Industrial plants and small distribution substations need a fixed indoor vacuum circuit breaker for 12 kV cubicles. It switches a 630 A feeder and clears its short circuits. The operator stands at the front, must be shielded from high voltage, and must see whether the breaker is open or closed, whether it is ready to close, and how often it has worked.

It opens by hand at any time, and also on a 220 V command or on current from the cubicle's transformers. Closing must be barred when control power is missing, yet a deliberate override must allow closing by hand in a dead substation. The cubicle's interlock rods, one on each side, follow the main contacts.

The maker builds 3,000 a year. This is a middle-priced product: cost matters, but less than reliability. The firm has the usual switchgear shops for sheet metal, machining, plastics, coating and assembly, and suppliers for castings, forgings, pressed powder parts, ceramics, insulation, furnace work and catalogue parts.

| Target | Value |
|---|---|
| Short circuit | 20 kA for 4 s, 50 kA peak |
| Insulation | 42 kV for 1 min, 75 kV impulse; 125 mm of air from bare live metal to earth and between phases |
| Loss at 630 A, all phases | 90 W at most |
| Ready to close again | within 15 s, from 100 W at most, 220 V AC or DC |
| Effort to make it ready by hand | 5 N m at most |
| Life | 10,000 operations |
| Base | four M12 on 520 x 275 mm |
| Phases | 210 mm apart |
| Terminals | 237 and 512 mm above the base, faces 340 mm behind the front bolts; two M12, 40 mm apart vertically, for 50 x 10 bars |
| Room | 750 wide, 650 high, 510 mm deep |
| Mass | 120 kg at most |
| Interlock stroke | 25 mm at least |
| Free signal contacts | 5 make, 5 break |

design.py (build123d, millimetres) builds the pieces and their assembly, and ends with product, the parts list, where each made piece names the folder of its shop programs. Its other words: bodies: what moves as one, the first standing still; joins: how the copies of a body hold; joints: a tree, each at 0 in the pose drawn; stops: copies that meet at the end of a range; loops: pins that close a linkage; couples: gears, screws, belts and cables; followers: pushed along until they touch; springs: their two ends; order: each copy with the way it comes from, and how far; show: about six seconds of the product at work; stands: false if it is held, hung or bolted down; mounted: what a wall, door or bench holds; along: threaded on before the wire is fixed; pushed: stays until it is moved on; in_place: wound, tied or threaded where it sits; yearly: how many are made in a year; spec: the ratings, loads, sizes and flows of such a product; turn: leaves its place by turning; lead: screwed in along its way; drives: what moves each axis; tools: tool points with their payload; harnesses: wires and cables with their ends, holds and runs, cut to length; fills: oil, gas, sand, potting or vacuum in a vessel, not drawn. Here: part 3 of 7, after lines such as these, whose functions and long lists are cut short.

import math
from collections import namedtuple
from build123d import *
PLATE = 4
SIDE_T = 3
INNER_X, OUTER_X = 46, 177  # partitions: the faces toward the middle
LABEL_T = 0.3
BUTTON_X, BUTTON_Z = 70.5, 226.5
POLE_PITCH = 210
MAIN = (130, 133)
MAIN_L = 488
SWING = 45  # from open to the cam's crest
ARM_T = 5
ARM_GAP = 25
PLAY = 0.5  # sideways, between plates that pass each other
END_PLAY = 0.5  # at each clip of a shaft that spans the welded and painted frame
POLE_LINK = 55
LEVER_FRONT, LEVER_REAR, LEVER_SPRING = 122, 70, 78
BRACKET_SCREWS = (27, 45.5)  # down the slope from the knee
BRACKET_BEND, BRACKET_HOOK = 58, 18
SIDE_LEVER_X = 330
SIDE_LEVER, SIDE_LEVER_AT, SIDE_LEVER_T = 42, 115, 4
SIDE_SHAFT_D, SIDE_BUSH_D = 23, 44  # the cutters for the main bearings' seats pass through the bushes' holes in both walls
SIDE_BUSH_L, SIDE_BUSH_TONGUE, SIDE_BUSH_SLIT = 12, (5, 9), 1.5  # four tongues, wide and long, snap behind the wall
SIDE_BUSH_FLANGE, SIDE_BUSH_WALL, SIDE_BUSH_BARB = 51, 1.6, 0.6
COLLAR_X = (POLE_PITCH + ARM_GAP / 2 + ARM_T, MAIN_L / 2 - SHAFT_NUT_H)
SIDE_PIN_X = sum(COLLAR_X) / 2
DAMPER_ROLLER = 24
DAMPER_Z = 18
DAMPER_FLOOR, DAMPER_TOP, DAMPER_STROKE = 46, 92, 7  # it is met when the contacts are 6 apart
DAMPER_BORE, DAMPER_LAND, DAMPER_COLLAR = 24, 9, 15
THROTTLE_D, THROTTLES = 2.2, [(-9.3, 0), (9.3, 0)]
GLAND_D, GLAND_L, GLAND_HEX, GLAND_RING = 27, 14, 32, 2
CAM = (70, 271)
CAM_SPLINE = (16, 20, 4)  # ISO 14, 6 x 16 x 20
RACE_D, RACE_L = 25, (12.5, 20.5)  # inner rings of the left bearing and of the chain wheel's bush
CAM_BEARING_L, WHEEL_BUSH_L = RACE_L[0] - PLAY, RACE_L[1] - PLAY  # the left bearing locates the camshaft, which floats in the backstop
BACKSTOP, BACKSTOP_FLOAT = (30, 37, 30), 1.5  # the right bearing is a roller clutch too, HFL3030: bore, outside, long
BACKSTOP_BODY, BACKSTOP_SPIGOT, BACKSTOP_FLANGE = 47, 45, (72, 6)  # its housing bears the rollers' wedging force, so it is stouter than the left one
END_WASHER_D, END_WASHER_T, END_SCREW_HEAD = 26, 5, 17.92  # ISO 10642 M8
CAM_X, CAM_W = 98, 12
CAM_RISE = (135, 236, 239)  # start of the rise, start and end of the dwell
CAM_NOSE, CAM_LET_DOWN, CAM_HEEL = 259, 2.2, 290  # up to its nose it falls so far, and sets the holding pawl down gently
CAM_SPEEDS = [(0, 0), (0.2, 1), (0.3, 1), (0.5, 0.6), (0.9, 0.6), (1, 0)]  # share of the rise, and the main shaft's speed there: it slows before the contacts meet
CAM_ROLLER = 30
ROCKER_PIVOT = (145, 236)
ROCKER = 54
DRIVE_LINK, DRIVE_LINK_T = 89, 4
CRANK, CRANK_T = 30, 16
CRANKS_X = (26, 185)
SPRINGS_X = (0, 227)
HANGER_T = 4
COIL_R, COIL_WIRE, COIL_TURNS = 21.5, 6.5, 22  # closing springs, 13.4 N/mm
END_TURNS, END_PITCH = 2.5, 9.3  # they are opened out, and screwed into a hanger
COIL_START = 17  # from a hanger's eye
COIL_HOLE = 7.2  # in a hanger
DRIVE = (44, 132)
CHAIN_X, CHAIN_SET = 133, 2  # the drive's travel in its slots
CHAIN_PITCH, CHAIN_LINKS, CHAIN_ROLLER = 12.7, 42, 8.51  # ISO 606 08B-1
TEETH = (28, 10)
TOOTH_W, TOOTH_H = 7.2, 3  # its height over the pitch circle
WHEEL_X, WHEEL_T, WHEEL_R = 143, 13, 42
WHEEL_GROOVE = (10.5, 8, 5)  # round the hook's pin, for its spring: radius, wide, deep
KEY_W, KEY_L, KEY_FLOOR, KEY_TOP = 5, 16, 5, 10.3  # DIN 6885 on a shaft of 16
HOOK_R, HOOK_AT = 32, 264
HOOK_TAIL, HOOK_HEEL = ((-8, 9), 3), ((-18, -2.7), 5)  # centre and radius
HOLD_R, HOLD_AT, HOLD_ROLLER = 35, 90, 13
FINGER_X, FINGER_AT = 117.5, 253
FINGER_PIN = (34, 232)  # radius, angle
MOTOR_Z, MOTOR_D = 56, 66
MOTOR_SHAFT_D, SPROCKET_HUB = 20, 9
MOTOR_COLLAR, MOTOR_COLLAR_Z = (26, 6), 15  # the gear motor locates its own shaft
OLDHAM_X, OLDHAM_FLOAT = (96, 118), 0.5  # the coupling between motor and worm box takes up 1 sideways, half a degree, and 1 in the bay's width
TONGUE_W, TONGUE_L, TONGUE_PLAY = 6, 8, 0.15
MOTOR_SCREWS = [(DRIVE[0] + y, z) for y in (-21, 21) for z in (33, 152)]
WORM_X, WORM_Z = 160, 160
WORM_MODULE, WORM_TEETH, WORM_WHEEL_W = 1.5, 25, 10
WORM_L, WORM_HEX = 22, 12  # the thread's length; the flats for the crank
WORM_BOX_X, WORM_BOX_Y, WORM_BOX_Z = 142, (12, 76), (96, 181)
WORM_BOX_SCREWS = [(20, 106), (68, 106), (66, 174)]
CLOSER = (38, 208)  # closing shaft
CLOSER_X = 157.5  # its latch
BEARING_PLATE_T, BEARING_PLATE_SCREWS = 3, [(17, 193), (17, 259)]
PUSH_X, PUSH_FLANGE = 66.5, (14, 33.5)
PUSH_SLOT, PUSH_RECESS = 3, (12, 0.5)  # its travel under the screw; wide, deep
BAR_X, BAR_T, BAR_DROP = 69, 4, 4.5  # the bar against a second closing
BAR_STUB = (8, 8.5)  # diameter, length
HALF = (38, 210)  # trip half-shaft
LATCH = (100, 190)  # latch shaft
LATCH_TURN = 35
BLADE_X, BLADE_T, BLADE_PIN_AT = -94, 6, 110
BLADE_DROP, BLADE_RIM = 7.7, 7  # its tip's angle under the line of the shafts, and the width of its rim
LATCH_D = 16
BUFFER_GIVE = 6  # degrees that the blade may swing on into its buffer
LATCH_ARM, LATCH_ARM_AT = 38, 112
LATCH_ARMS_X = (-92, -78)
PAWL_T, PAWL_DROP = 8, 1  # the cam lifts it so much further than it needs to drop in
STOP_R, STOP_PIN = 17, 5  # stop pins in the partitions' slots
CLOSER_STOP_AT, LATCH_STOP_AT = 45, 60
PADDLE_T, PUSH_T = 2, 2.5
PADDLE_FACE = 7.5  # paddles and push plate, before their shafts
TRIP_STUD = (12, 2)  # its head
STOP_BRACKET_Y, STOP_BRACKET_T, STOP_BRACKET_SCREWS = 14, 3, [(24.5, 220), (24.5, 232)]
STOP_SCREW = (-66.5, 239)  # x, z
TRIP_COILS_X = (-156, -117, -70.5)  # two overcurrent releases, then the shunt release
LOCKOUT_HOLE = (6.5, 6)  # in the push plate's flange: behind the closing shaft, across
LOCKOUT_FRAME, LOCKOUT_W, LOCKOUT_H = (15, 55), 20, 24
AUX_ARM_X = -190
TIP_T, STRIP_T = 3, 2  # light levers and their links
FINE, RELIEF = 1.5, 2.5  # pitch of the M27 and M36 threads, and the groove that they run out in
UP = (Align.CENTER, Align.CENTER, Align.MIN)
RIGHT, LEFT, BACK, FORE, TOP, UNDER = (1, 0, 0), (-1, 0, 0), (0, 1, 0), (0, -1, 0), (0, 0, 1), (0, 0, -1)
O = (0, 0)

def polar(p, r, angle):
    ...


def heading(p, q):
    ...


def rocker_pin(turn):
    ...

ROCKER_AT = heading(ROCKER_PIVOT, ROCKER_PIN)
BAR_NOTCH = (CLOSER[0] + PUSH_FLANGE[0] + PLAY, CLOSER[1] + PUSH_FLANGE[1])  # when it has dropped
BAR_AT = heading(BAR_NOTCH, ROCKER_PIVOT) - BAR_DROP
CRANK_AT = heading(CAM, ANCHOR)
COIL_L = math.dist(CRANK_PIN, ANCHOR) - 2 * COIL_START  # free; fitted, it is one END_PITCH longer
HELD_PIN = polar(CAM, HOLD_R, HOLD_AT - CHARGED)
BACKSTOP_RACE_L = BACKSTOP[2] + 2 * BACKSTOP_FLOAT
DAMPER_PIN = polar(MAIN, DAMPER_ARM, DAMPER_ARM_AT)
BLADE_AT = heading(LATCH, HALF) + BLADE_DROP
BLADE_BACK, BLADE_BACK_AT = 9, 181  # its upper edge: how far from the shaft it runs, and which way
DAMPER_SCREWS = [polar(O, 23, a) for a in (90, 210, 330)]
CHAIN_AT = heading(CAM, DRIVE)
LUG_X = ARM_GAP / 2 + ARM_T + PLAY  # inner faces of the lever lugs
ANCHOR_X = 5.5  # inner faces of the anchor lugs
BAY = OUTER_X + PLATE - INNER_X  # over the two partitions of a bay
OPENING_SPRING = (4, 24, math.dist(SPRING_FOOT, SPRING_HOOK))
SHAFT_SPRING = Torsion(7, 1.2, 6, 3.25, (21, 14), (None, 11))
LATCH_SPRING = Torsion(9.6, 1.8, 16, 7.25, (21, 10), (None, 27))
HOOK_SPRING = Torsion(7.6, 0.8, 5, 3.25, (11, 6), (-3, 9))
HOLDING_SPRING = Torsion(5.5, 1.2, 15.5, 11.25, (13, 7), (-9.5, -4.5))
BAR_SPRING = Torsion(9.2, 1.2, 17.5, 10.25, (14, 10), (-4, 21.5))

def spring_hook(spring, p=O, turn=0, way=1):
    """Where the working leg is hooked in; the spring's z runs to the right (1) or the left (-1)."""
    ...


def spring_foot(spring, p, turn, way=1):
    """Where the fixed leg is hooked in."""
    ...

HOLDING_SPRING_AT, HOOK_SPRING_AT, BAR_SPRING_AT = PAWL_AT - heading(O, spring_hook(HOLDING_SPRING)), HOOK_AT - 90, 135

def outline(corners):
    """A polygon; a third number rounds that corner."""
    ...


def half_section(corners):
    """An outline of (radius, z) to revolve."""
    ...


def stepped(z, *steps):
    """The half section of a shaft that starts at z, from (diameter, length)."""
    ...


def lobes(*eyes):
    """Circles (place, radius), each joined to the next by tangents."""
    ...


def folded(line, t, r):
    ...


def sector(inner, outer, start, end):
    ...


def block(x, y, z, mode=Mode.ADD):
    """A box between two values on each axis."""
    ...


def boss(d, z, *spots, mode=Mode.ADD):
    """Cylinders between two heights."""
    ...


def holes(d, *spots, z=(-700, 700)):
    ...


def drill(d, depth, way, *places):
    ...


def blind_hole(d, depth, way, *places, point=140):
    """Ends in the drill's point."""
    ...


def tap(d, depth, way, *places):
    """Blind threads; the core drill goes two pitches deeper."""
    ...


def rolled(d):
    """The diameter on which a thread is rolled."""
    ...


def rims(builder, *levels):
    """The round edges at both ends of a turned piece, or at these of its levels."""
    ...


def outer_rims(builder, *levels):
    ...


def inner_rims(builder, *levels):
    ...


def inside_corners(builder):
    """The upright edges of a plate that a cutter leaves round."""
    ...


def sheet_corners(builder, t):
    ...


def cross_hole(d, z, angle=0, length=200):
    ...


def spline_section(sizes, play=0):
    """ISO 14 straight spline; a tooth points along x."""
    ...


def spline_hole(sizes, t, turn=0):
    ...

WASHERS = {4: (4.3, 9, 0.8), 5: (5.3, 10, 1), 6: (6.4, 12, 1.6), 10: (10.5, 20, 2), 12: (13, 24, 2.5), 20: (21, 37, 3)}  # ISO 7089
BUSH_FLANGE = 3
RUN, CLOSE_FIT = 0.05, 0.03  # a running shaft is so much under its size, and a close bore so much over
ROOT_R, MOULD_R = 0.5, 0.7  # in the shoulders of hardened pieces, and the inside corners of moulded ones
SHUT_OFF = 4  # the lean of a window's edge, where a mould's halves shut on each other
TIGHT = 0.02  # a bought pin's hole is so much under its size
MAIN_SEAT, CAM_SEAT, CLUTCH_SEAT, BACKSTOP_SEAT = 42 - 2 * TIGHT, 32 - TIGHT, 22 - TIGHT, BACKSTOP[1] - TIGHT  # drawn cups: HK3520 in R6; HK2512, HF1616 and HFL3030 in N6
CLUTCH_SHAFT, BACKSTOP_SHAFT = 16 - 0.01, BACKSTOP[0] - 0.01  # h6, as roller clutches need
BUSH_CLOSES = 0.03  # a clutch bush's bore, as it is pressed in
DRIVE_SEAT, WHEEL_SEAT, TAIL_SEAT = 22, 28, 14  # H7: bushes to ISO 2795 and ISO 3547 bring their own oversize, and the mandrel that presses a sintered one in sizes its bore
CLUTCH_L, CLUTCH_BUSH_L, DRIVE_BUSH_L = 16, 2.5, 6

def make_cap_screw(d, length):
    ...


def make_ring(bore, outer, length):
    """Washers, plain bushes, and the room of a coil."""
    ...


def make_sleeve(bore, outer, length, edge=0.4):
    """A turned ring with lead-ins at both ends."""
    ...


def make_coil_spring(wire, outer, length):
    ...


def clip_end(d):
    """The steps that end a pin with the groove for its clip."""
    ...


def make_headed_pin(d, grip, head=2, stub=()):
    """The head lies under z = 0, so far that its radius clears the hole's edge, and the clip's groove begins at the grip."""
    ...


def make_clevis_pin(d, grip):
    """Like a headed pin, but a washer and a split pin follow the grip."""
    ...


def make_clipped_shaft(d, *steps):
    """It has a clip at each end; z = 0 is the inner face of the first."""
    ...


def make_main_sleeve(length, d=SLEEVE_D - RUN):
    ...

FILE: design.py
def make_switch_sleeve():
    return make_main_sleeve(AUX_ARM_X + POLE_PITCH - ARM_GAP / 2 - ARM_T)


def make_thrust_ring():
    return make_main_sleeve(5.5, 44)


def make_left_journal():
    return make_main_sleeve(LATCH_ARMS_X[0] + OUTER_X + PLATE + PLAY)


def make_latch_sleeve():
    return make_main_sleeve(LATCH_ARMS_X[1] - LATCH_ARMS_X[0] - ARM_T)


def make_trip_journal():
    return make_main_sleeve(-LATCH_ARMS_X[1] - 2 * ARM_T - ARM_GAP / 2)


def make_motor_journal():
    return make_main_sleeve(CAM_X - CAM_W / 2 - ARM_T - ARM_GAP / 2)


def make_right_journal():
    return make_main_sleeve(OUTER_X + PLATE + PLAY - CAM_X - CAM_W / 2)


def make_end_collar():
    """The side shaft's pin is driven in through its holes."""
    with BuildPart() as collar:
        add(make_main_sleeve(COLLAR_X[1] - COLLAR_X[0]))
        cross_hole(5.5, SIDE_PIN_X - COLLAR_X[0], 90)
    return collar.part


def make_side_shaft():
    """z = 0 meets the end of the main shaft."""
    with BuildPart() as shaft:
        revolve(stepped(-20, (16 - RUN, 20), (SIDE_SHAFT_D, SIDE_LEVER_X - MAIN_L / 2), (14, SIDE_LEVER_T)), Axis.Z)
        chamfer(rims(shaft), 1)
        cross_hole(5, SIDE_PIN_X - MAIN_L / 2, 90)
    return shaft.part


def make_side_lever():
    with BuildPart() as lever:
        extrude(lobes((O, SIDE_SHAFT_D / 2), ((SIDE_LEVER, 0), 8.5)), SIDE_LEVER_T)
        holes(14.2)
        holes(8.5, (SIDE_LEVER, 0))  # takes the cubicle's interlock rod
    return lever.part


def side_bush_windows():
    """What the mould's core takes round each tongue: a window under its barb, and a slit on each side."""
    (wide, long), r = SIDE_BUSH_TONGUE, SIDE_BUSH_D / 2
    lean, foot = math.tan(math.radians(SHUT_OFF)), -SIDE_T - SIDE_BUSH_WALL - 1
    root = wide / 2 + lean * long
    edge = root + SIDE_BUSH_SLIT
    half = [(edge + lean * (long - foot), foot), (edge, long), (root, long), (wide / 2, 0.1)]
    with BuildPart() as window:
        extrude(Plane.YZ.offset(r) * outline(half + [(-y, z) for y, z in half[::-1]]), 3, both=True)
        split(bisect_by=Plane.YZ.offset(r + 1).rotated((0, -SHUT_OFF, 0)), keep=Keep.BOTTOM)
    with BuildPart() as windows:
        with PolarLocations(0, 4):
            add(window.part)
    return windows.part


def make_side_bush():
    """It is pushed in from outside; z = 0 is the wall's inner face."""
    r, bore, flange, wall = SIDE_BUSH_D / 2, SIDE_SHAFT_D / 2 + 0.3, SIDE_BUSH_FLANGE / 2, SIDE_BUSH_WALL
    seat, top = -SIDE_T - 0.1, SIDE_BUSH_L
    with BuildPart() as bush:
        revolve(half_section([(r - 1, 0.1), (r + SIDE_BUSH_BARB, 0.1), (r - 0.4, SIDE_BUSH_TONGUE[1]), (r - 1, SIDE_BUSH_TONGUE[1])]), Axis.Z)
        with GridLocations(*2 * [r + SIDE_BUSH_TONGUE[0] + SIDE_BUSH_SLIT], 2, 2):
            Box(r, r, top, align=UP, mode=Mode.SUBTRACT)
        revolve(half_section([(r - wall, seat - wall), (flange, seat - wall), (flange, seat), (r - 0.1, seat), (r - 0.3, top, 1), (bore + 0.15, top, 0.6), (bore, 0), (bore + wall, 0),
                              (bore + wall + 0.15, top - wall, MOULD_R), (r - wall - 0.2, top - wall, MOULD_R)]), Axis.Z)
        add(side_bush_windows(), mode=Mode.SUBTRACT)
    return bush.part


def make_link(length, t, *eyes):
    """A flat link with (eye radius, hole) at each end."""
    with BuildPart() as link:
        extrude(lobes((O, eyes[0][0]), ((length, 0), eyes[-1][0])), t)
        holes(eyes[0][1])
        holes(eyes[-1][1], (length, 0))
    return link.part


def make_pole_link():
    return make_link(POLE_LINK, ARM_T, (11, 10))


def make_link_spacer():
    return make_sleeve(10.1, 17, ARM_GAP - 2 * (ARM_T + PLAY))


def make_pole_lever():
    pins = [(-LEVER_FRONT, 0), (-LEVER_SPRING, 0), (LEVER_REAR, 0)]
    with BuildPart() as lever:
        extrude(lobes((pins[0], 12), (O, 17), (pins[2], 11)), ARM_T)
        holes(10, *pins)
        holes(18)
    return lever.part


def make_hub(gap):
    """Holds two lever plates apart and runs on a pin of 12."""
    with BuildPart() as hub:
        revolve(stepped(-ARM_T, (18.04, ARM_T), (22, gap), (18.04, ARM_T)), Axis.Z)
        holes(12)
        chamfer(rims(hub), 0.5)
    return hub.part


def make_lever_hub():
    return make_hub(ARM_GAP)


LINK_GRIP = ARM_GAP + 2 * ARM_T + 0.2
PIVOT_GRIP = 2 * (LUG_X + PLATE) + 0.2


def make_link_pin():
    return make_clevis_pin(10, LINK_GRIP)


def make_pivot_pin():
    return make_clevis_pin(12, PIVOT_GRIP)


def make_spring_bracket():
    """x runs down the sloping wall from the knee, y out through it."""
    tab = [polar((BRACKET_BEND, 0), r, -45) for r in (BRACKET_HOOK, BRACKET_HOOK + 8)]
    with BuildPart() as bracket:
        extrude(folded([(BRACKET_SCREWS[0] - 10, 0), (BRACKET_BEND, 0), tab[1]], 3, 3), 10, both=True)
        drill(9, 3, FORE, *[(s, 0, 0) for s in BRACKET_SCREWS])
        drill(6, 3, (*polar(O, 1, 225), 0), (*tab[0], 0))
    return bracket.part


def make_opening_spring():
    """The room of its coils and hooks, less that of the pin and the bracket that the hooks go round."""
    wire, outer, length = OPENING_SPRING
    with BuildPart() as spring:
        add(make_coil_spring(*OPENING_SPRING))
        cross_hole(10.1, wire / 2 + 5, 90)
        block((-6.5, 3.5), (-outer, outer), (length - 9, length), Mode.SUBTRACT)
    return spring.part


def make_damper_body():
    high = DAMPER_TOP - DAMPER_Z
    seat = high + GLAND_RING - GLAND_L
    with BuildPart() as body:
        revolve(half_section([(0, 0), (28.5, 0), (28.5, 8), (17, 8, 0.8), (17, high), (0, high)]), Axis.Z)
        chamfer(outer_rims(body, 0, 1, -1), 0.5)
        holes(18, z=(8, high))
        holes(DAMPER_BORE, z=(DAMPER_FLOOR - DAMPER_Z, high))
        holes(GLAND_D, z=(seat, high))
        holes(GLAND_D + 0.4, z=(seat, seat + RELIEF))
        holes(6.6, *DAMPER_SCREWS)
    return body.part


def make_damper_piston():
    """Bottomed, it is the stop that sets the contact gap; lifted, its collar meets the gland and its land stays under the oil"""
    collar, top = [z - DAMPER_FLOOR for z in (DAMPER_TOP + GLAND_RING - GLAND_L - DAMPER_STROKE, DAMPER_PIN[1] - DAMPER_ROLLER / 2)]
    with BuildPart() as piston:
        revolve(stepped(0, (DAMPER_BORE - 2 * RUN, DAMPER_LAND), (DAMPER_COLLAR, collar - DAMPER_LAND), (12 - RUN, top - collar)), Axis.Z)
        fillet(inner_rims(piston, 1, 2), ROOT_R)
        chamfer(outer_rims(piston, 0, 1, -1), 0.5)
        holes(THROTTLE_D, *THROTTLES)
    return piston.part


def gland_section():
    r, relief, corner = GLAND_D / 2, GLAND_D / 2 - 1.1, GLAND_HEX / math.sqrt(3)
    groove = [(6, -4.7), (7.65, -4.7), (7.65, -7.3), (6, -7.3)]
    return half_section([(6.6, -GLAND_L), (r - 1, -GLAND_L), (r, 1 - GLAND_L), (r, -RELIEF), (relief, -RELIEF), (relief, 0), (corner, 0), (corner, 2.5), (GLAND_HEX / 2 - 0.2, 4), (6.6, 4), (6, 3.4), *groove, (6, 0.6 - GLAND_L)])


def make_damper_gland():
    """Guides the piston rod and holds its O-ring; a copper ring seals its head"""
    with BuildPart() as gland:
        with BuildSketch(Plane.XY.offset(-GLAND_L)):
            RegularPolygon(GLAND_HEX / 2, 6, major_radius=False)
        extrude(amount=GLAND_L + 4)
        revolve(gland_section(), Axis.Z, mode=Mode.INTERSECT)
    return gland.part


def make_o_ring(bore, cord):
    with BuildPart() as ring:
        Torus((bore + cord) / 2, cord / 2)
    return ring.part


# Cam, rocker and closing springs

LINK_X = CAM_W / 2 + PLAY  # inner faces, from the middle of the cam
ROCKER_X = LINK_X + DRIVE_LINK_T + PLAY
FLAG_LINK_X = CAM_X - ROCKER_X - ARM_T - PLAY - STRIP_T
ROLLER_GRIP = CAM_X + ROCKER_X + ARM_T - FLAG_LINK_X + 0.2
DRIVE_GRIP = 2 * (LINK_X + DRIVE_LINK_T) + 0.2
ANCHOR_GRIP = 2 * (ANCHOR_X + PLATE) + 0.2
CAMSHAFT_X = (CRANKS_X[0] + END_WASHER_T + PLAY, CRANKS_X[1] + CRANK_T - END_WASHER_T - PLAY)
STACK_X = CRANKS_X[0] + CRANK_T + RACE_L[0] + WASHERS[20][2]  # beside the left bearing's washer
SPROCKET_X = (WHEEL_X - PLAY / 2 - WHEEL_BUSH_L, WHEEL_X - PLAY / 2)
HANGER_WASHER = (15, 24, 2.5)  # ISO 7092
CRANK_PIN_L, CRANK_THREAD = CRANKS_X[0] - SPRINGS_X[0] + HANGER_T / 2 + PLAY, 15
HOOK_X = WHEEL_X - ARM_T - 0.8


def make_camshaft():
    """A screw in each end clamps cranks, rings, sleeves, cam and drive wheel together"""
    length = CAMSHAFT_X[1] - CAMSHAFT_X[0]
    with BuildPart() as shaft:
        extrude(spline_section(CAM_SPLINE), length)
        for z, way in ((0, TOP), (length, UNDER)):
            tap(8, 17, way, (0, 0, z))
    return shaft.part


def lift(share):
    """The area under the main shaft's speed, up to this share of the rise."""
    spans = [(min(share, b) - a, u, (v - u) / (b - a)) for (a, u), (b, v) in zip(CAM_SPEEDS, CAM_SPEEDS[1:]) if share > a]
    return sum(speed * run + slope * run**2 / 2 for run, speed, slope in spans)


def lifted_pin(share):
    """The roller's place at this share of the rise."""
    return rocker_pin(SWING * lift(share) / lift(1))


def cam_turn(share):
    """How far the camshaft has then turned."""
    return 360 + (CAM_RISE[0] - heading(CAM, lifted_pin(0))) * (1 - share) + (CAM_RISE[1] - heading(CAM, lifted_pin(1))) * share


def cam_flank(share):
    """The place on the cam that the roller then touches."""

    def roller(s):
        return polar(O, math.dist(CAM, lifted_pin(s)), heading(CAM, lifted_pin(s)) + cam_turn(s))

    return polar(roller(share), CAM_ROLLER / 2, heading(roller(share - 0.001), roller(share + 0.001)) + 90)


def make_cam():
    """As the contacts meet it takes 32 N m of the 36 that the springs give, which are then 19 J ahead of the load."""
    flank = [cam_flank(k / 20) for k in range(21)]
    base, crest = math.hypot(*flank[0]), math.hypot(*flank[-1])
    dwell, nose, heel = polar(O, crest, CAM_RISE[2]), polar(O, crest - CAM_LET_DOWN, CAM_NOSE), polar(O, base, CAM_HEEL)
    with BuildPart() as cam:
        with BuildSketch() as lobe:
            with BuildLine():
                Spline(*flank)
                RadiusArc(flank[-1], dwell, -crest)
                ThreePointArc(dwell, polar(O, crest - CAM_LET_DOWN / 2, (CAM_RISE[2] + CAM_NOSE) / 2), nose)
                Line(nose, heel)
                ThreePointArc(heel, (base, 0), flank[0])
            make_face()
            for corner, r in ((dwell, 15), (nose, 2.5), (heel, CAM_ROLLER / 2 + 1)):
                fillet(lobe.vertices().sort_by_distance((*corner, 0))[0], r)
        extrude(amount=CAM_W)
        spline_hole(CAM_SPLINE, CAM_W, CRANK_AT)
        holes(5 - TIGHT, polar(O, *FINGER_PIN))
    return cam.part


def make_flag_finger():
    pin = polar(O, *FINGER_PIN)
    with BuildPart() as finger:
        extrude(lobes((pin, 6), (O, 17), (polar(O, 45, FINGER_AT), 8)), STRIP_T)
        fillet(inside_corners(finger), 2)
        holes(CAM_SPLINE[1] + 0.2)
        holes(5.05, pin)
    return finger.part


def make_cam_sleeve(length):
    return make_sleeve(CAM_SPLINE[1] + 0.1, 30, length)


def make_long_cam_sleeve():
    return make_cam_sleeve(CAM_X - CAM_W / 2 - STACK_X)


def make_middle_cam_sleeve():
    return make_cam_sleeve(FINGER_X - CAM_X - CAM_W / 2)


def make_short_cam_sleeve():
    return make_cam_sleeve(WHEEL_X - RACE_L[1] - FINGER_X - STRIP_T)


def make_backstop_race():
    """After a closing the camshaft swings about 85 degrees up the next charge, and the backstop's rollers hold it there: 31 N m, twice that as they bite, of 90.

    So the lobe never comes back under the cam roller, and the breaker is free to trip"""
    with BuildPart() as race:
        boss(BACKSTOP_SHAFT, (0, BACKSTOP_RACE_L))
        chamfer(rims(race), 1)
        spline_hole(CAM_SPLINE, BACKSTOP_RACE_L)
    return race.part


def make_crank():
    """z = 0 is its inner face."""
    with BuildPart() as crank:
        extrude(lobes((O, 19.5), ((CRANK, 0), 12)), CRANK_T)
        spline_hole(CAM_SPLINE, CRANK_T)
        holes(END_WASHER_D + PLAY, z=(CRANK_T - END_WASHER_T, CRANK_T))
        holes(14, (CRANK, 0))
    return crank.part


def make_end_washer():
    r, head = END_WASHER_D / 2, END_SCREW_HEAD / 2
    with BuildPart() as washer:
        revolve(half_section([(4.5, -END_WASHER_T), (r, -END_WASHER_T), (r, 0), (head, 0), (4.5, 4.5 - head)]), Axis.Z)
        chamfer(outer_rims(washer), 0.4)
    return washer.part


def make_crank_pin():
    """z = 0 is the crank's outer face."""
    seat = HANGER_WASHER[2] + HANGER_T + 2 * PLAY
    with BuildPart() as pin:
        revolve(stepped(-CRANK_T, (14.04, CRANK_T), (18, CRANK_PIN_L - seat), (14 - RUN, seat), (rolled(8), 1.5), (8, CRANK_THREAD - 1.5)), Axis.Z)
        chamfer(rims(pin), 0.8)
    return pin.part


def coil_height(turns):
    """How far a closing spring's wire has risen after so many turns."""
    active = COIL_TURNS - 2 * END_TURNS
    working = min(max(turns - END_TURNS, 0), active)
    return (turns - working) * END_PITCH + working * (COIL_L - 2 * END_TURNS * END_PITCH) / active

def hanger_turns():
    """Where the wire passes through a hanger."""
    return [(COIL_START + coil_height(k / 2), COIL_R if k % 2 else -COIL_R) for k in range(round(2 * END_TURNS) + 1)]


def make_hanger():
    """It is screwed onto a closing spring's end turns until the wire butts on its face, half a turn past the hole next to the eye."""
    with BuildPart() as hanger:
        extrude(outline([(0, -12), (9, -28.5, 3), (34.5, -28.5, 2), (39.5, 28.5, 2), (9, 28.5, 3), (0, 12)]), HANGER_T)
        boss(26, (0, HANGER_T))
        fillet(inside_corners(hanger), 4)
        holes(14)
        holes(COIL_HOLE, *hanger_turns())
    return hanger.part


def make_closing_spring():
    """With both hangers screwed home it is stretched by one end pitch to reach its pins: 125 N at rest, 930 N charged, 32 J.

    It is drawn as wound, so each end stands half a turn short of home"""
    heights = [coil_height(k / 2) for k in range(2 * COIL_TURNS + 1)]
    halves = [Rot(0, 0, 180 * k) * Helix(2 * (b - a), b - a, COIL_R, center=(0, 0, a)) for k, (a, b) in enumerate(zip(heights, heights[1:]))]
    with BuildPart() as spring:
        with BuildLine() as path:
            add(halves)
        with BuildSketch(Plane(halves[0] @ 0, z_dir=halves[0] % 0)):
            Circle(COIL_WIRE / 2)
        sweep(path=path.wire(), is_frenet=True)
    return spring.part


def make_anchor_pin():
    return make_headed_pin(10, ANCHOR_GRIP, 3)


def make_anchor_bush():
    """Two of them centre the lower hanger between its lugs."""
    with BuildPart() as bush:
        revolve(stepped(0, (14 - RUN, HANGER_T / 2 + 0.2), (19, ANCHOR_X - HANGER_T / 2 - 0.3)), Axis.Z)
        holes(10)
    return bush.part


def make_rocker():
    return make_link(ROCKER, ARM_T, (14, 18), (11, 12))


def make_rocker_hub():
    return make_hub(2 * ROCKER_X)


def make_rocker_shaft():
    return make_clipped_shaft(12, (12 - RUN, BAY + 2 * END_PLAY))


def make_short_rocker_sleeve():
    return make_sleeve(12.1, 16, CAM_X - ROCKER_X - ARM_T - BAR_X - BAR_T - 0.2)


def make_bar_sleeve():
    return make_sleeve(12.1, 16, BAR_X - INNER_X - PLATE - 0.2)


def make_long_rocker_sleeve():
    return make_sleeve(12.1, 16, OUTER_X - CAM_X - ROCKER_X - ARM_T - 0.1 - END_PLAY)


def make_cam_roller():
    return make_sleeve(12, CAM_ROLLER, CAM_W)


def make_roller_pin():
    """Its stub lifts the closing bar"""
    return make_headed_pin(12, ROLLER_GRIP, stub=[BAR_STUB])


def make_drive_link():
    return make_link(DRIVE_LINK, DRIVE_LINK_T, (11, 12))


def make_drive_pin():
    return make_headed_pin(12, DRIVE_GRIP)


# Chain drive


def pitch_radius(teeth):
    return CHAIN_PITCH / 2 / math.sin(math.pi / teeth)


def chain_pins():
    """Round the large sprocket at the origin and the small one on the x axis."""
    large, small = map(pitch_radius, TEETH)
    span = math.dist(CAM, DRIVE)
    lean = math.degrees(math.asin((large - small) / span))
    wrap = TEETH[1] * (0.5 - lean / 180)
    run = (CHAIN_LINKS - wrap - TEETH[0] * (0.5 + lean / 180)) / 2
    step = span * math.cos(math.radians(lean)) / run
    pins = []
    for k in range(CHAIN_LINKS):
        if k < run:
            pins.append(polar(polar(O, large, 90 - lean), k * step, -lean))
        elif k < run + wrap:
            pins.append(polar((span, 0), small, 90 - lean - (k - run) * 360 / TEETH[1]))
        elif k < 2 * run + wrap:
            pins.append(polar(polar((span, 0), small, lean - 90), (k - run - wrap) * step, 180 + lean))
        else:
            pins.append(polar(O, large, lean - 90 - (k - 2 * run - wrap) * 360 / TEETH[0]))
    return pins


def make_chain():
    pins = chain_pins()
    links = [Location(((p[0] + q[0]) / 2, (p[1] + q[1]) / 2), heading(p, q)) for p, q in zip(pins, pins[1:] + pins[:1])]
    with BuildSketch() as plate:
        SlotCenterToCenter(CHAIN_PITCH, 11.8)
        with Locations((0, 11), (0, -11)):
            Circle(CHAIN_PITCH / 2, mode=Mode.SUBTRACT)
    with BuildPart() as chain:
        for places, z in ((links[::2], 4), (links[1::2], 5.7)):
            with BuildSketch(Plane.XY.offset(z), Plane.XY.offset(-z - 1.5)):
                with Locations(*places):
                    add(plate.sketch)
            extrude(amount=1.5)
        boss(CHAIN_ROLLER, (-4, 4), *pins)
        boss(4.45, (-8.2, 8.2), *pins)
    return chain.part


RATCHET_R, RATCHET_ROOT = 22, 18
RATCHET_LEAD = 51  # from the hook's pin to the tooth that pulls it


def tooth_gap(teeth):
    """It lies on the x axis."""
    r, seat, flank = pitch_radius(teeth), CHAIN_ROLLER / 2 + 0.08, 22 + 150 / teeth
    roots = [polar((r, 0), seat, s * (90 + flank)) for s in (1, -1)]
    with BuildSketch() as gap:
        with BuildLine():
            ThreePointArc(roots[0], (r - seat, 0), roots[1])
            Polyline(roots[1], polar(roots[1], 7, -flank), (r + 8, 0), polar(roots[0], 7, flank), roots[0])
        make_face()
    return gap.sketch


def sprocket_section(teeth, bore, hub, z):
    """The blank; its rim tapers to lead the chain on."""
    tip, half = pitch_radius(teeth) + TOOTH_H, TOOTH_W / 2
    low, high = [[(bore / 2, end - s * 0.6), (bore / 2 + 0.6, end), (hub / 2 - 0.6, end), (hub / 2, end - s * 0.6), (hub / 2, s * half, ROOT_R), (tip - 5, s * half), (tip, s * (half - 1.2))] for s, end in zip((-1, 1), z)]
    return half_section(low + high[::-1])


def cut_teeth(teeth, first):
    for k in range(teeth):
        extrude(Rot(0, 0, first + 360 * k / teeth) * tooth_gap(teeth), TOOTH_W, both=True, mode=Mode.SUBTRACT)


def first_gaps():
    """Where a roller lies on the chain wheel and on the drive sprocket."""
    return CHAIN_AT + heading(O, chain_pins()[0]), CHAIN_AT + heading((math.dist(CAM, DRIVE), 0), max(chain_pins()))


def chain_wheel_section():
    return sprocket_section(TEETH[0], WHEEL_SEAT, 2 * RATCHET_R, [x - CHAIN_X for x in SPROCKET_X])


def ratchet_notch():
    return outline([(RATCHET_ROOT, 0, 2.1), (RATCHET_ROOT, -15), (RATCHET_R + 2, -15), (RATCHET_R + 2, 0)])


def make_chain_wheel():
    """Runs on the camshaft on a bush, and pulls the drive hook by a single tooth on its hub.

    In a closing the hook runs ahead of that tooth and stays there, held by the backstop, so no blow reaches chain, clutch or worm."""
    with BuildPart() as wheel:
        revolve(chain_wheel_section(), Axis.Z)
        cut_teeth(TEETH[0], first_gaps()[0])
        extrude(Pos(0, 0, TOOTH_W / 2) * Rot(0, 0, HOOK_AT - RATCHET_LEAD) * ratchet_notch(), 20, dir=TOP, mode=Mode.SUBTRACT)
    return wheel.part


def drive_sprocket_section():
    return sprocket_section(TEETH[1], 16, 27, (-SPROCKET_HUB, WORM_BOX_X - CHAIN_X - 0.3))


def make_drive_sprocket():
    with BuildPart() as sprocket:
        revolve(drive_sprocket_section(), Axis.Z)
        cut_teeth(TEETH[1], first_gaps()[1])
        block((0, KEY_TOP), (-KEY_W / 2, KEY_W / 2), (-10, 10), Mode.SUBTRACT)
    return sprocket.part


def make_key():
    with BuildPart() as key:
        with BuildSketch(Plane.YZ.offset(KEY_FLOOR)):
            SlotOverall(KEY_L, KEY_W, rotation=90)
        extrude(amount=KEY_W)
    return key.part


def drive_wheel_blank():
    with BuildPart() as blank:
        boss(2 * WHEEL_R, (0, WHEEL_T))
        holes(BACKSTOP_BODY + 2 * BACKSTOP_FLOAT, z=(CRANKS_X[1] - BACKSTOP_RACE_L - WHEEL_X, WHEEL_T))  # clears the backstop's housing
        chamfer(rims(blank), 0.5)
    return blank.part


def make_drive_wheel():
    hook, (r, wide, deep) = polar(O, HOOK_R, HOOK_AT), WHEEL_GROOVE
    with BuildPart() as wheel:
        add(drive_wheel_blank())
        spline_hole(CAM_SPLINE, WHEEL_T, CRANK_AT)
        add(Pos(*hook) * make_ring(2 * r - wide, 2 * r + wide, deep), mode=Mode.SUBTRACT)
        holes(8 - TIGHT, hook, polar(O, HOLD_R, HOLD_AT))
        holes(1, spring_foot(HOOK_SPRING, hook, HOOK_SPRING_AT))
    return wheel.part


def make_drive_hook():
    """Drawn over the camshaft, its pin at the origin; the lifting pin trips its tail, and its heel keeps it from flying out into the chain"""
    hub, tooth = (0, -HOOK_R), 90 - RATCHET_LEAD - 0.7
    nose = polar(hub, RATCHET_ROOT + 0.05, tooth)
    with BuildPart() as hook:
        extrude(outline([(0, -6), (*polar(hub, 25, 62), 3), (*polar(hub, 25, tooth), 2.1), (*nose, 2.2), (*polar(nose, 8, tooth - 90), 1), (*polar(hub, 34, 30), 6), (*polar(hub, 38, 60), 10), (0, 6)]), ARM_T)
        extrude(lobes((O, 7.5), HOOK_TAIL, HOOK_HEEL, (O, 7.5)), ARM_T)
        fillet(inside_corners(hook), 2.5)
        holes(8.05)
        holes(1, spring_hook(HOOK_SPRING))
    return hook.part


def make_wheel_pin():
    with BuildPart() as pin:
        revolve(stepped(-WHEEL_T, (8.02, WHEEL_T + 11), (11, 2)), Axis.Z)
        chamfer(rims(pin), 0.5)
    return pin.part


def make_holding_roller():
    return make_sleeve(8.1, HOLD_ROLLER, 10)


def make_gear_motor():
    """Permanent-magnet motor on a flat spur gearbox; the output is the origin and z = 0 the mounting face."""
    can = (0, MOTOR_Z - DRIVE[1])
    with BuildPart() as motor:
        case = outline([(-30, -108, 6), (30, -108, 6), (30, 29, 6), (-30, 29, 6)])
        extrude(case, 11.7)
        extrude(Plane.XY.offset(12.3) * case, 14.7)
        block((-28, 28), (-106, 27), (11, 13))
        extrude(Plane.XY.offset(27) * outline([(-30, -41, 6), (30, -41, 6), (30, 29, 6), (-30, 29, 6)]), 14)
        with BuildSketch(Plane.XY.offset(27)):
            with Locations(can):
                RectangleRounded(62, 62, 6)
        extrude(amount=7)
        boss(MOTOR_D, (34, 112), can)
        boss(MOTOR_D - 1.5, (112, 113), can)
        boss(MOTOR_D, (113, 124), can)
        block((-MOTOR_D / 2, 2 - MOTOR_D / 2), (can[1] - 10, can[1] + 10), (111.5, 114), Mode.SUBTRACT)  # vent in the end cap's seam
        extrude(Pos(*can, 59) * sector(MOTOR_D / 2 - 1, MOTOR_D / 2 + LABEL_T, 138, 222), 30, dir=TOP)  # rating plate
        fillet(motor.edges().group_by(Axis.Z)[-1], 2)
        with Locations(*[(y - DRIVE[0], z - DRIVE[1], 41) for y, z in MOTOR_SCREWS[1::2]]):
            add(make_cap_screw(5, 8))
        holes(MOTOR_SHAFT_D + RUN, z=(MOTOR_COLLAR_Z, 41))
        holes(MOTOR_COLLAR[0] + 1, z=(MOTOR_COLLAR_Z - RUN, MOTOR_COLLAR_Z + MOTOR_COLLAR[1] + RUN))
        holes(6, *[(y - DRIVE[0], z - DRIVE[1]) for y, z in MOTOR_SCREWS], z=(0, 11))
    return motor.part


def make_motor_shaft():
    """z = 0 is the root of its tongue."""
    start = INNER_X + PLATE + MOTOR_COLLAR_Z - OLDHAM_X[0] + OLDHAM_FLOAT
    with BuildPart() as shaft:
        revolve(stepped(start, MOTOR_COLLAR, (MOTOR_SHAFT_D, TONGUE_L - start - MOTOR_COLLAR[1])), Axis.Z)
        chamfer(rims(shaft, -1), 0.5)
        cut_tongue(0, 0)
    return shaft.part


def cut_tongue(z, turn):
    with Locations(Pos(0, 0, z) * Rot(0, 0, turn)), GridLocations(0, MOTOR_SHAFT_D + TONGUE_W - TONGUE_PLAY, 1, 2):
        Box(2 * MOTOR_SHAFT_D, MOTOR_SHAFT_D, TONGUE_L, align=UP, mode=Mode.SUBTRACT)


def drive_coupling_blank():
    with BuildPart() as blank:
        boss(MOTOR_SHAFT_D, (0, OLDHAM_X[1] - OLDHAM_X[0]))
        chamfer(rims(blank), 0.5)
    return blank.part


def make_drive_coupling():
    """The floating middle of an Oldham coupling; its two greased slots cross."""
    with BuildPart() as coupling:
        add(drive_coupling_blank())
        with Locations(Pos(), Pos(0, 0, OLDHAM_X[1] - OLDHAM_X[0] - TONGUE_L) * Rot(0, 0, 90)):
            Box(2 * MOTOR_SHAFT_D, TONGUE_W, TONGUE_L, align=UP, mode=Mode.SUBTRACT)
    return coupling.part


DRIVE_TONGUE_Z = OLDHAM_X[1] + OLDHAM_FLOAT - TONGUE_L - CHAIN_X
DRIVE_CLIP_X = OUTER_X + 0.2


def drive_shaft_blank():
    groove, _ = clip_end(16)
    with BuildPart() as blank:
        revolve(stepped(DRIVE_TONGUE_Z, (MOTOR_SHAFT_D, -SPROCKET_HUB - DRIVE_TONGUE_Z), (CLUTCH_SHAFT, DRIVE_CLIP_X - CHAIN_X + SPROCKET_HUB), groove, (CLUTCH_SHAFT, 2.5)), Axis.Z)
        fillet(inner_rims(blank, 1), ROOT_R)
        chamfer(rims(blank), 0.5)
    return blank.part


def make_drive_shaft():
    """It runs in the worm box alone, between its sprocket and a clip; z is measured from the middle of the chain."""
    with BuildPart() as shaft:
        add(drive_shaft_blank())
        cut_tongue(DRIVE_TONGUE_Z, 90)
        add(make_key(), mode=Mode.SUBTRACT)
    return shaft.part


WHEEL_PITCH_R = WORM_MODULE * WORM_TEETH / 2
WORM_PITCH_R = WORM_Z - DRIVE[1] - WHEEL_PITCH_R
WORM_LEAD, WORM_TIP_R, WORM_ROOT_R = math.pi * WORM_MODULE, WORM_PITCH_R + WORM_MODULE, WORM_PITCH_R - 1.25 * WORM_MODULE
WORM_FRONT = DRIVE[0] - WORM_BOX_Y[0]  # from the worm's middle to the box's face
WORM_CLIP, WORM_NOSE, WORM_END = WORM_FRONT + 1.6, WORM_FRONT + 4.5, WORM_FRONT + 16
WHEEL_HUB = (32, CLUTCH_L / 2 + CLUTCH_BUSH_L)  # diameter, half width
WHEEL_ROOM = (42, WHEEL_HUB[1] + 0.2)


def make_worm_box():
    """It is packed with EP grease. The drive shaft is the origin, and z = 0 the worm's plane."""
    y, z = [v - DRIVE[0] for v in WORM_BOX_Y], [v - DRIVE[1] for v in WORM_BOX_Z]
    worm, face = (y[0], WORM_Z - DRIVE[1], 0), OUTER_X - WORM_X
    with BuildPart() as box:
        extrude(Plane.XY.offset(WORM_BOX_X - WORM_X) * outline([(y[0], z[0], 3), (y[1], z[0], 3), (y[1], z[1], 3), (y[0], z[1], 3)]), OUTER_X - WORM_BOX_X)
        holes(DRIVE_SEAT)
        holes(WHEEL_ROOM[0], z=(-WHEEL_ROOM[1], face))
        for d, depth in ((24, 13), (22.5, 51), (TAIL_SEAT, 61)):
            drill(d, depth, RIGHT, worm)
        tap(6, 12, UNDER, *[(v - DRIVE[0], w - DRIVE[1], face) for v, w in WORM_BOX_SCREWS])
    return box.part


def make_worm_box_plug():
    return make_sleeve(DRIVE_SEAT, WHEEL_ROOM[0] + 0.07, OUTER_X - WORM_X - WHEEL_ROOM[1], 0.5)


def make_worm_bush():
    with BuildPart() as bush:
        revolve(stepped(-12, (24.06, 12), (28, 1.5)), Axis.Z)
        holes(14)
        chamfer(rims(bush), 0.4)
    return bush.part


def worm_blank():
    neck, journal = (14.5, 6.9), 14 - RUN
    with BuildPart() as blank:
        revolve(stepped(-28, (12 - RUN, 10.1), neck, (2 * WORM_TIP_R, WORM_L), neck, (19, 2), (journal, WORM_CLIP - 19.9), (13.4, 1.1), (13.9, WORM_END - WORM_CLIP - 1.1)), Axis.Z)
        fillet(inner_rims(blank, 2, 3, 4, 5), ROOT_R)
        chamfer(rims(blank), 1)
        blind_hole(3, 3, UNDER, (0, 0, WORM_END))
    return blank.part


def worm_gap(r):
    """Half the width between two turns at this radius."""
    return WORM_LEAD / 4 + 0.1 + (r - WORM_PITCH_R) * math.tan(math.radians(20))


def make_worm():
    """One left-hand start; z runs to the front, where a hexagon takes the crank."""
    low, high = WORM_ROOT_R, WORM_TIP_R + 0.3
    with BuildPart() as groove:
        with BuildLine():
            turn = Helix(WORM_LEAD, WORM_LEAD, WORM_PITCH_R, lefthand=True)
        sweep(half_section([(low, -worm_gap(low)), (high, -worm_gap(high)), (high, worm_gap(high)), (low, worm_gap(low))]), turn, is_frenet=True)
    with BuildPart() as worm:
        add(worm_blank())
        with BuildSketch(Plane.XY.offset(WORM_NOSE)):
            Circle(WORM_HEX)
            RegularPolygon(WORM_HEX / 2, 6, major_radius=False, mode=Mode.SUBTRACT)
        extrude(amount=WORM_END - WORM_NOSE, mode=Mode.SUBTRACT)
        for k in range(-3, 3):
            add(Pos(0, 0, (k + 0.25) * WORM_LEAD) * groove.part, mode=Mode.SUBTRACT)
    return worm.part


def make_worm_wheel():
    """Hobbed straight across, without a throat, and run in with its worm until the flanks bear 6 wide"""
    base, root, tip = WHEEL_PITCH_R * math.cos(math.radians(20)), WHEEL_PITCH_R - 1.25 * WORM_MODULE, WHEEL_PITCH_R + WORM_MODULE
    wide = WORM_WHEEL_W
    twist = -math.degrees(wide * WORM_MODULE / (2 * WORM_PITCH_R) / WHEEL_PITCH_R)

    def half_tooth(r):
        involute = [math.tan(a) - a for a in (math.radians(20), math.acos(min(base / r, 1)))]
        return 90 / WORM_TEETH + math.degrees(involute[0] - involute[1])

    with BuildSketch() as tooth:
        with BuildLine():
            flanks = [ThreePointArc(*[polar(O, r, s * half_tooth(r)) for r in (base, WHEEL_PITCH_R, tip)]) for s in (-1, 1)]
            Line(flanks[0] @ 1, flanks[1] @ 1)
            Polyline(flanks[0] @ 0, *[polar(O, root - 1, s * half_tooth(base)) for s in (-1, 1)], flanks[1] @ 0)
        make_face()
    with BuildSketch(Plane.XY.offset(-wide / 2)) as teeth:
        Circle(root)
        with PolarLocations(0, WORM_TEETH, 90 + 180 / WORM_TEETH - twist / 2):
            add(tooth.sketch)
    with BuildPart() as wheel:
        add(Solid.extrude_linear_with_rotation(teeth.sketch.face(), (0, 0, -wide / 2), (0, 0, wide), twist))
        holes(26)
        add(Pos(0, 0, -WHEEL_HUB[1]) * make_sleeve(CLUTCH_SEAT, WHEEL_HUB[0], 2 * WHEEL_HUB[1], 0.3))
    return wheel.part


def make_clutch_bush():
    """One on each side of the roller clutch carries the worm wheel on the shaft, so that the rollers pass torque alone"""
    return make_sleeve(16 + RUN + BUSH_CLOSES, CLUTCH_SEAT + 0.05, CLUTCH_BUSH_L, 0.2)


# Latches

SHAFT_GRIP = BAY + 2 * (BUSH_FLANGE + END_PLAY)
TRIP_SHAFT_X = -OUTER_X - PLATE - BUSH_FLANGE - END_PLAY  # inner face of the left clip
CLOSE_SHAFT_X, CLOSE_SHAFT_GRIP = INNER_X - BEARING_PLATE_T - BUSH_FLANGE - END_PLAY, SHAFT_GRIP + BEARING_PLATE_T
PAWL_X = LATCH_ARMS_X[0] + ARM_T + PLAY
PAWL_NOTCH_W, PAWL_NOTCH_Z = PAWL_T + 4.8, PAWL_X + PAWL_T / 2 - TRIP_SHAFT_X
PADDLE_FLAT, PUSH_FLAT = (5.5, 26), (5, 23.2)  # from the axis, and long
PAWL_GRIP = LATCH_ARMS_X[1] + ARM_T - LATCH_ARMS_X[0] + 0.2
PAWL_L = math.dist(polar(MAIN, LATCH_ARM, LATCH_ARM_AT + SWING), (LATCH[0] - 3.5, LATCH[1] - 3.5 - PAWL_DROP))


def worm_wheel_section():
    tip, half, bore = WHEEL_PITCH_R + WORM_MODULE, WORM_WHEEL_W / 2, CLUTCH_SEAT / 2
    hub, end = WHEEL_HUB[0] / 2, WHEEL_HUB[1]
    upper = [(bore, end - 0.3), (bore + 0.3, end), (hub - 0.3, end), (hub, end - 0.3), (hub, half), (tip, half)]
    return half_section([(r, -z) for r, z in upper] + upper[::-1])


def make_closing_shaft():
    z, (flat, long) = PUSH_X - CLOSE_SHAFT_X, PUSH_FLAT
    with BuildPart() as shaft:
        add(make_clipped_shaft(12, (12 - RUN, CLOSE_SHAFT_GRIP)))
        block((-7, -flat), (-6, 6), (z - long / 2, z + long / 2), Mode.SUBTRACT)
        cross_hole(5, z)
        cross_hole(4, CLOSER_X + 5 - CLOSE_SHAFT_X, CLOSER_STOP_AT + 90)
    return shaft.part


def make_bearing_plate():
    """Carries the closing shaft's left bush, and bridges the slot in the partition."""
    (front, low), (_, high) = [(y - CLOSER[0], z - CLOSER[1]) for y, z in BEARING_PLATE_SCREWS]
    with BuildPart() as plate:
        extrude(outline([(front - 6, low - 6, 4), (15, low - 6, 12), (15, 12, 12), (front + 4, high + 6, 4), (front - 6, high + 6, 4)]), BEARING_PLATE_T)
        holes(18)
        holes(4.5, (front, low), (front, high))
    return plate.part


def make_closing_latch():
    """Its end is an arc about the shaft, so that the holding roller can't push it aside."""
    reach, way = math.dist(CLOSER, HELD_PIN) - HOLD_ROLLER / 2, heading(CLOSER, HELD_PIN)
    with BuildPart() as latch:
        extrude(lobes((O, 10), (polar(O, 22, way - 3), 5.5)), 10)
        extrude(sector(18, reach, way - 11, way + 3), 10)
        fillet(inside_corners(latch), 3.2)
        holes(12)
        holes(STOP_PIN - TIGHT, polar(O, STOP_R, CLOSER_STOP_AT))
        cross_hole(4, 5, CLOSER_STOP_AT + 90)
    return latch.part


def push_plate_blank():
    """The button pushes its top back, the closing coil its foot forward; the lockout plunger stands in its flange."""
    with BuildPart() as plate:
        extrude(folded([(-PADDLE_FACE - 9, -41), (-PADDLE_FACE, -41), (-PADDLE_FACE, PUSH_FLANGE[1]), PUSH_FLANGE], PUSH_T, 4), 11.5, both=True)
        fillet(sheet_corners(plate, PUSH_T), 2)
        with BuildSketch(Plane.YZ):
            with Locations((-PUSH_SLOT / 2, 0)):
                SlotCenterToCenter(PUSH_SLOT, 5.5)  # sets its flange under the lockout plunger
        extrude(amount=-PADDLE_FACE, mode=Mode.SUBTRACT)
        drill(LOCKOUT_HOLE[1], PUSH_T, FORE, (LOCKOUT_HOLE[0], PUSH_FLANGE[1], INNER_X + PLATE + LOCKOUT_H / 2 - PUSH_X))
    return plate.part


def make_push_plate():
    """The washer of its screw lies in an oval recess."""
    wide, deep = PUSH_RECESS
    with BuildPart() as plate:
        add(push_plate_blank())
        with BuildSketch(Plane.YZ.offset(-PADDLE_FACE)):
            with Locations((-PUSH_SLOT / 2, 0)):
                SlotCenterToCenter(PUSH_SLOT, wide)
        extrude(amount=deep, mode=Mode.SUBTRACT)
    return plate.part


def make_closing_bar():
    """As the breaker closes, the roller pin lets its notch drop behind the push plate's flange, and neither button nor coil can free the springs again"""
    notch = -math.dist(BAR_NOTCH, ROCKER_PIVOT)
    pad = polar(O, ROCKER, ROCKER_AT - BAR_AT)[1] + (BAR_STUB[0] + RUN) / 2
    with BuildPart() as bar:
        extrude(outline([(0, 11), (-60, 11, 20), (-78, 5, 20), (notch - 7, 5, 2), (notch - 7, 0, 1), (notch, 0, 0.4), (notch, -5, 1), (-78, -5, 10), (-62, pad, 10), (-44, pad, 20), (-14, -11, 20), (0, -11)]), BAR_T, dir=TOP)
        boss(22, (0, BAR_T))
        holes(12)
        holes(1.5, spring_hook(BAR_SPRING, O, BAR_SPRING_AT - BAR_AT, -1))
    return bar.part


def trip_shaft_blank(d=14):
    return make_clipped_shaft(12, (12 - RUN, 10), (d, SHAFT_GRIP - 27), (12 - RUN, 17))


def make_half_shaft():
    (flat, long), blade = PADDLE_FLAT, BLADE_X - TRIP_SHAFT_X
    with BuildPart() as shaft:
        add(trip_shaft_blank())
        for z in [x - TRIP_SHAFT_X for x in TRIP_COILS_X]:
            block((-8, -flat), (-7, 7), (z - long / 2, z + long / 2), Mode.SUBTRACT)
            cross_hole(5, z)
        block((0, 8), (-8, 8), (blade - 1.5, blade + BLADE_T + 1.5), Mode.SUBTRACT)  # the blade escapes here
    return shaft.part


def paddle_section(top):
    return folded([(-27, -8), (-PADDLE_FACE, -8), (-PADDLE_FACE, top)], PADDLE_T, 3)


def make_trip_paddle():
    with BuildPart() as paddle:
        extrude(paddle_section(8), 8, both=True)
        block((-27, -12), (-8 - PADDLE_T, -8), (-11, 11))
        fillet(sheet_corners(paddle, PADDLE_T), 1.4)
        cross_hole(5.5, 0)
    return paddle.part


def make_trip_lever():
    """The button pushes its stud, the shunt release its foot; its spring bears on its ear."""
    with BuildPart() as lever:
        extrude(paddle_section(37), 8, both=True)
        block((-PADDLE_FACE, PADDLE_T - PADDLE_FACE), (18, 26), (0, -INNER_X - TRIP_COILS_X[2]))
        fillet(sheet_corners(lever, PADDLE_T), 1.4)
        cross_hole(5.5, 0)
        drill(5, PADDLE_FACE, LEFT, (0, BUTTON_Z - HALF[1], 0))
    return lever.part


def make_trip_stud():
    with BuildPart() as stud:
        revolve(stepped(-2 * PADDLE_T, (5.04, 2 * PADDLE_T), TRIP_STUD), Axis.Z)
        chamfer(rims(stud), 0.5)
    return stud.part


def make_stop_bracket():
    """Its screw is the trip lever's rest, and sets how far the half-shaft laps over the blade."""
    wall, front, (x, z), low = -INNER_X - PLATE, STOP_BRACKET_Y, STOP_SCREW, STOP_BRACKET_SCREWS[0][1] - 5
    with BuildPart() as bracket:
        extrude(Plane.XY.offset(low) * folded([(wall, front + 15.5), (wall, front), (x - 8, front)], STOP_BRACKET_T, 2), z + 5.5 - low)
        block((x - 8, wall - 13), (front, front + STOP_BRACKET_T), (low, z - 5.5), Mode.SUBTRACT)  # clears the button's rod
        fillet(sheet_corners(bracket, STOP_BRACKET_T), 2)
        drill(4, STOP_BRACKET_T, BACK, (x, front, z))
        drill(4, STOP_BRACKET_T, LEFT, *[(wall, *p) for p in STOP_BRACKET_SCREWS])
    return bracket.part


def pawl_notch():
    """A quarter of the latch shaft, in which the pawl props itself."""
    with BuildSketch(Plane.YZ) as notch:
        with Locations((-7, PAWL_NOTCH_Z)):
            RectangleRounded(14, PAWL_NOTCH_W, 2.1)
    return notch.sketch


def make_latch_shaft():
    with BuildPart() as shaft:
        add(trip_shaft_blank(LATCH_D))
        extrude(pawl_notch(), -LATCH_D, mode=Mode.SUBTRACT)
        cross_hole(3, BLADE_X + BLADE_T / 2 - TRIP_SHAFT_X, BLADE_PIN_AT)
    return shaft.part


def make_latch_blade():
    """The half-shaft laps 1.2 over its tip. Once the tip has escaped, the rim holds the half-shaft turned until the blade is back under it, with 1.7 to spare."""
    r, end = math.dist(LATCH, HALF) - 0.5, BLADE_AT + LATCH_TURN + BUFFER_GIVE
    tip, root, inner = polar(O, r, BLADE_AT), polar(O, BLADE_BACK, BLADE_BACK_AT - 90), r - BLADE_RIM
    with BuildPart() as blade:
        with BuildSketch() as sickle:
            with BuildLine():
                Polyline(polar(O, inner, BLADE_AT + 15), polar(O, 10, BLADE_BACK_AT + 90), root, polar(root, 53, BLADE_BACK_AT), tip)
                CenterArc(O, r, BLADE_AT, end - BLADE_AT)
                Line(polar(O, r, end), polar(O, inner, end))
                CenterArc(O, inner, BLADE_AT + 15, end - BLADE_AT - 15)
            make_face()
            fillet(sickle.vertices().sort_by(Axis.Y)[:2], 2)
        extrude(amount=BLADE_T)
        extrude(lobes((O, 12), (polar(O, STOP_R, LATCH_STOP_AT), 6)), BLADE_T)
        fillet(inside_corners(blade), 4)
        holes(LATCH_D + CLOSE_FIT)
        holes(STOP_PIN - TIGHT, polar(O, STOP_R, LATCH_STOP_AT))
        cross_hole(3, BLADE_T / 2, BLADE_PIN_AT, 40)
    return blade.part


def make_holding_pawl():
    with BuildPart() as pawl:
        boss(15, (0, PAWL_T))
        extrude(lobes((O, 3.5), ((PAWL_L, 0), 3.5)), PAWL_T)
        fillet(inside_corners(pawl), 4.5)
        holes(8)
        blind_hole(1.5, 4, UNDER, (math.hypot(*spring_hook(HOLDING_SPRING)), 0, PAWL_T))
    return pawl.part


def make_pawl_pin():
    """The holding spring sits on its long neck."""
    neck = HOLDING_SPRING.length + 2 * PLAY
    with BuildPart() as pin:
        revolve(stepped(-neck - 2, (13, 2), (9.4, neck - ROOT_R / 2), (8 - RUN, PAWL_GRIP + ROOT_R / 2), *clip_end(8)), Axis.Z)
        fillet(inner_rims(pin, 1, 2), ROOT_R)
        chamfer(rims(pin), 0.4)
    return pin.part


def make_damper_pin():
    return make_headed_pin(8, PAWL_GRIP)


def make_damper_roller():
    return make_sleeve(8, DAMPER_ROLLER, LATCH_ARMS_X[1] - PAWL_X - PLAY)


def wire_leg(d, *points):
    """A leg of a torsion spring, with round bends."""
    with BuildPart() as leg:
        with BuildLine() as path:
            FilletPolyline(*points, radius=d) if len(points) > 2 else Line(*points)
        with BuildSketch(Plane(points[0], z_dir=Vector(points[1]) - Vector(points[0]))):
            Circle(d / 2)
        sweep(path=path.wire())
    return leg.part


def make_torsion_spring(sizes):
    """With a straight working leg it is wound right-handed, and with a hooked one left-handed."""
    r, d, length, _, (leg, _), (hook_end, foot_end) = sizes
    low, high, hook, foot = d / 2 + 0.1, length - d / 2 - 0.1, spring_hook(sizes), spring_foot(sizes, O, 0)
    with BuildPart() as spring:
        add(make_ring(2 * r - d - 0.1, 2 * r + d + 0.1, length))
        add(wire_leg(d, (0, -r, low), (*hook, low), (*hook, hook_end)) if hook_end else wire_leg(d, (0, r, low), (leg, r, low)))
        add(wire_leg(d, (-r, 0, high), (*foot, high), (*foot, foot_end)))
    return spring.part


def make_shaft_spring():
    """Turns a release shaft back: one leg lies on its stop pin or ear, the other is hooked in the partition."""
    return make_torsion_spring(SHAFT_SPRING)


def make_latch_spring():
    """Turns the latch blade back under the half-shaft."""
    return make_torsion_spring(LATCH_SPRING)
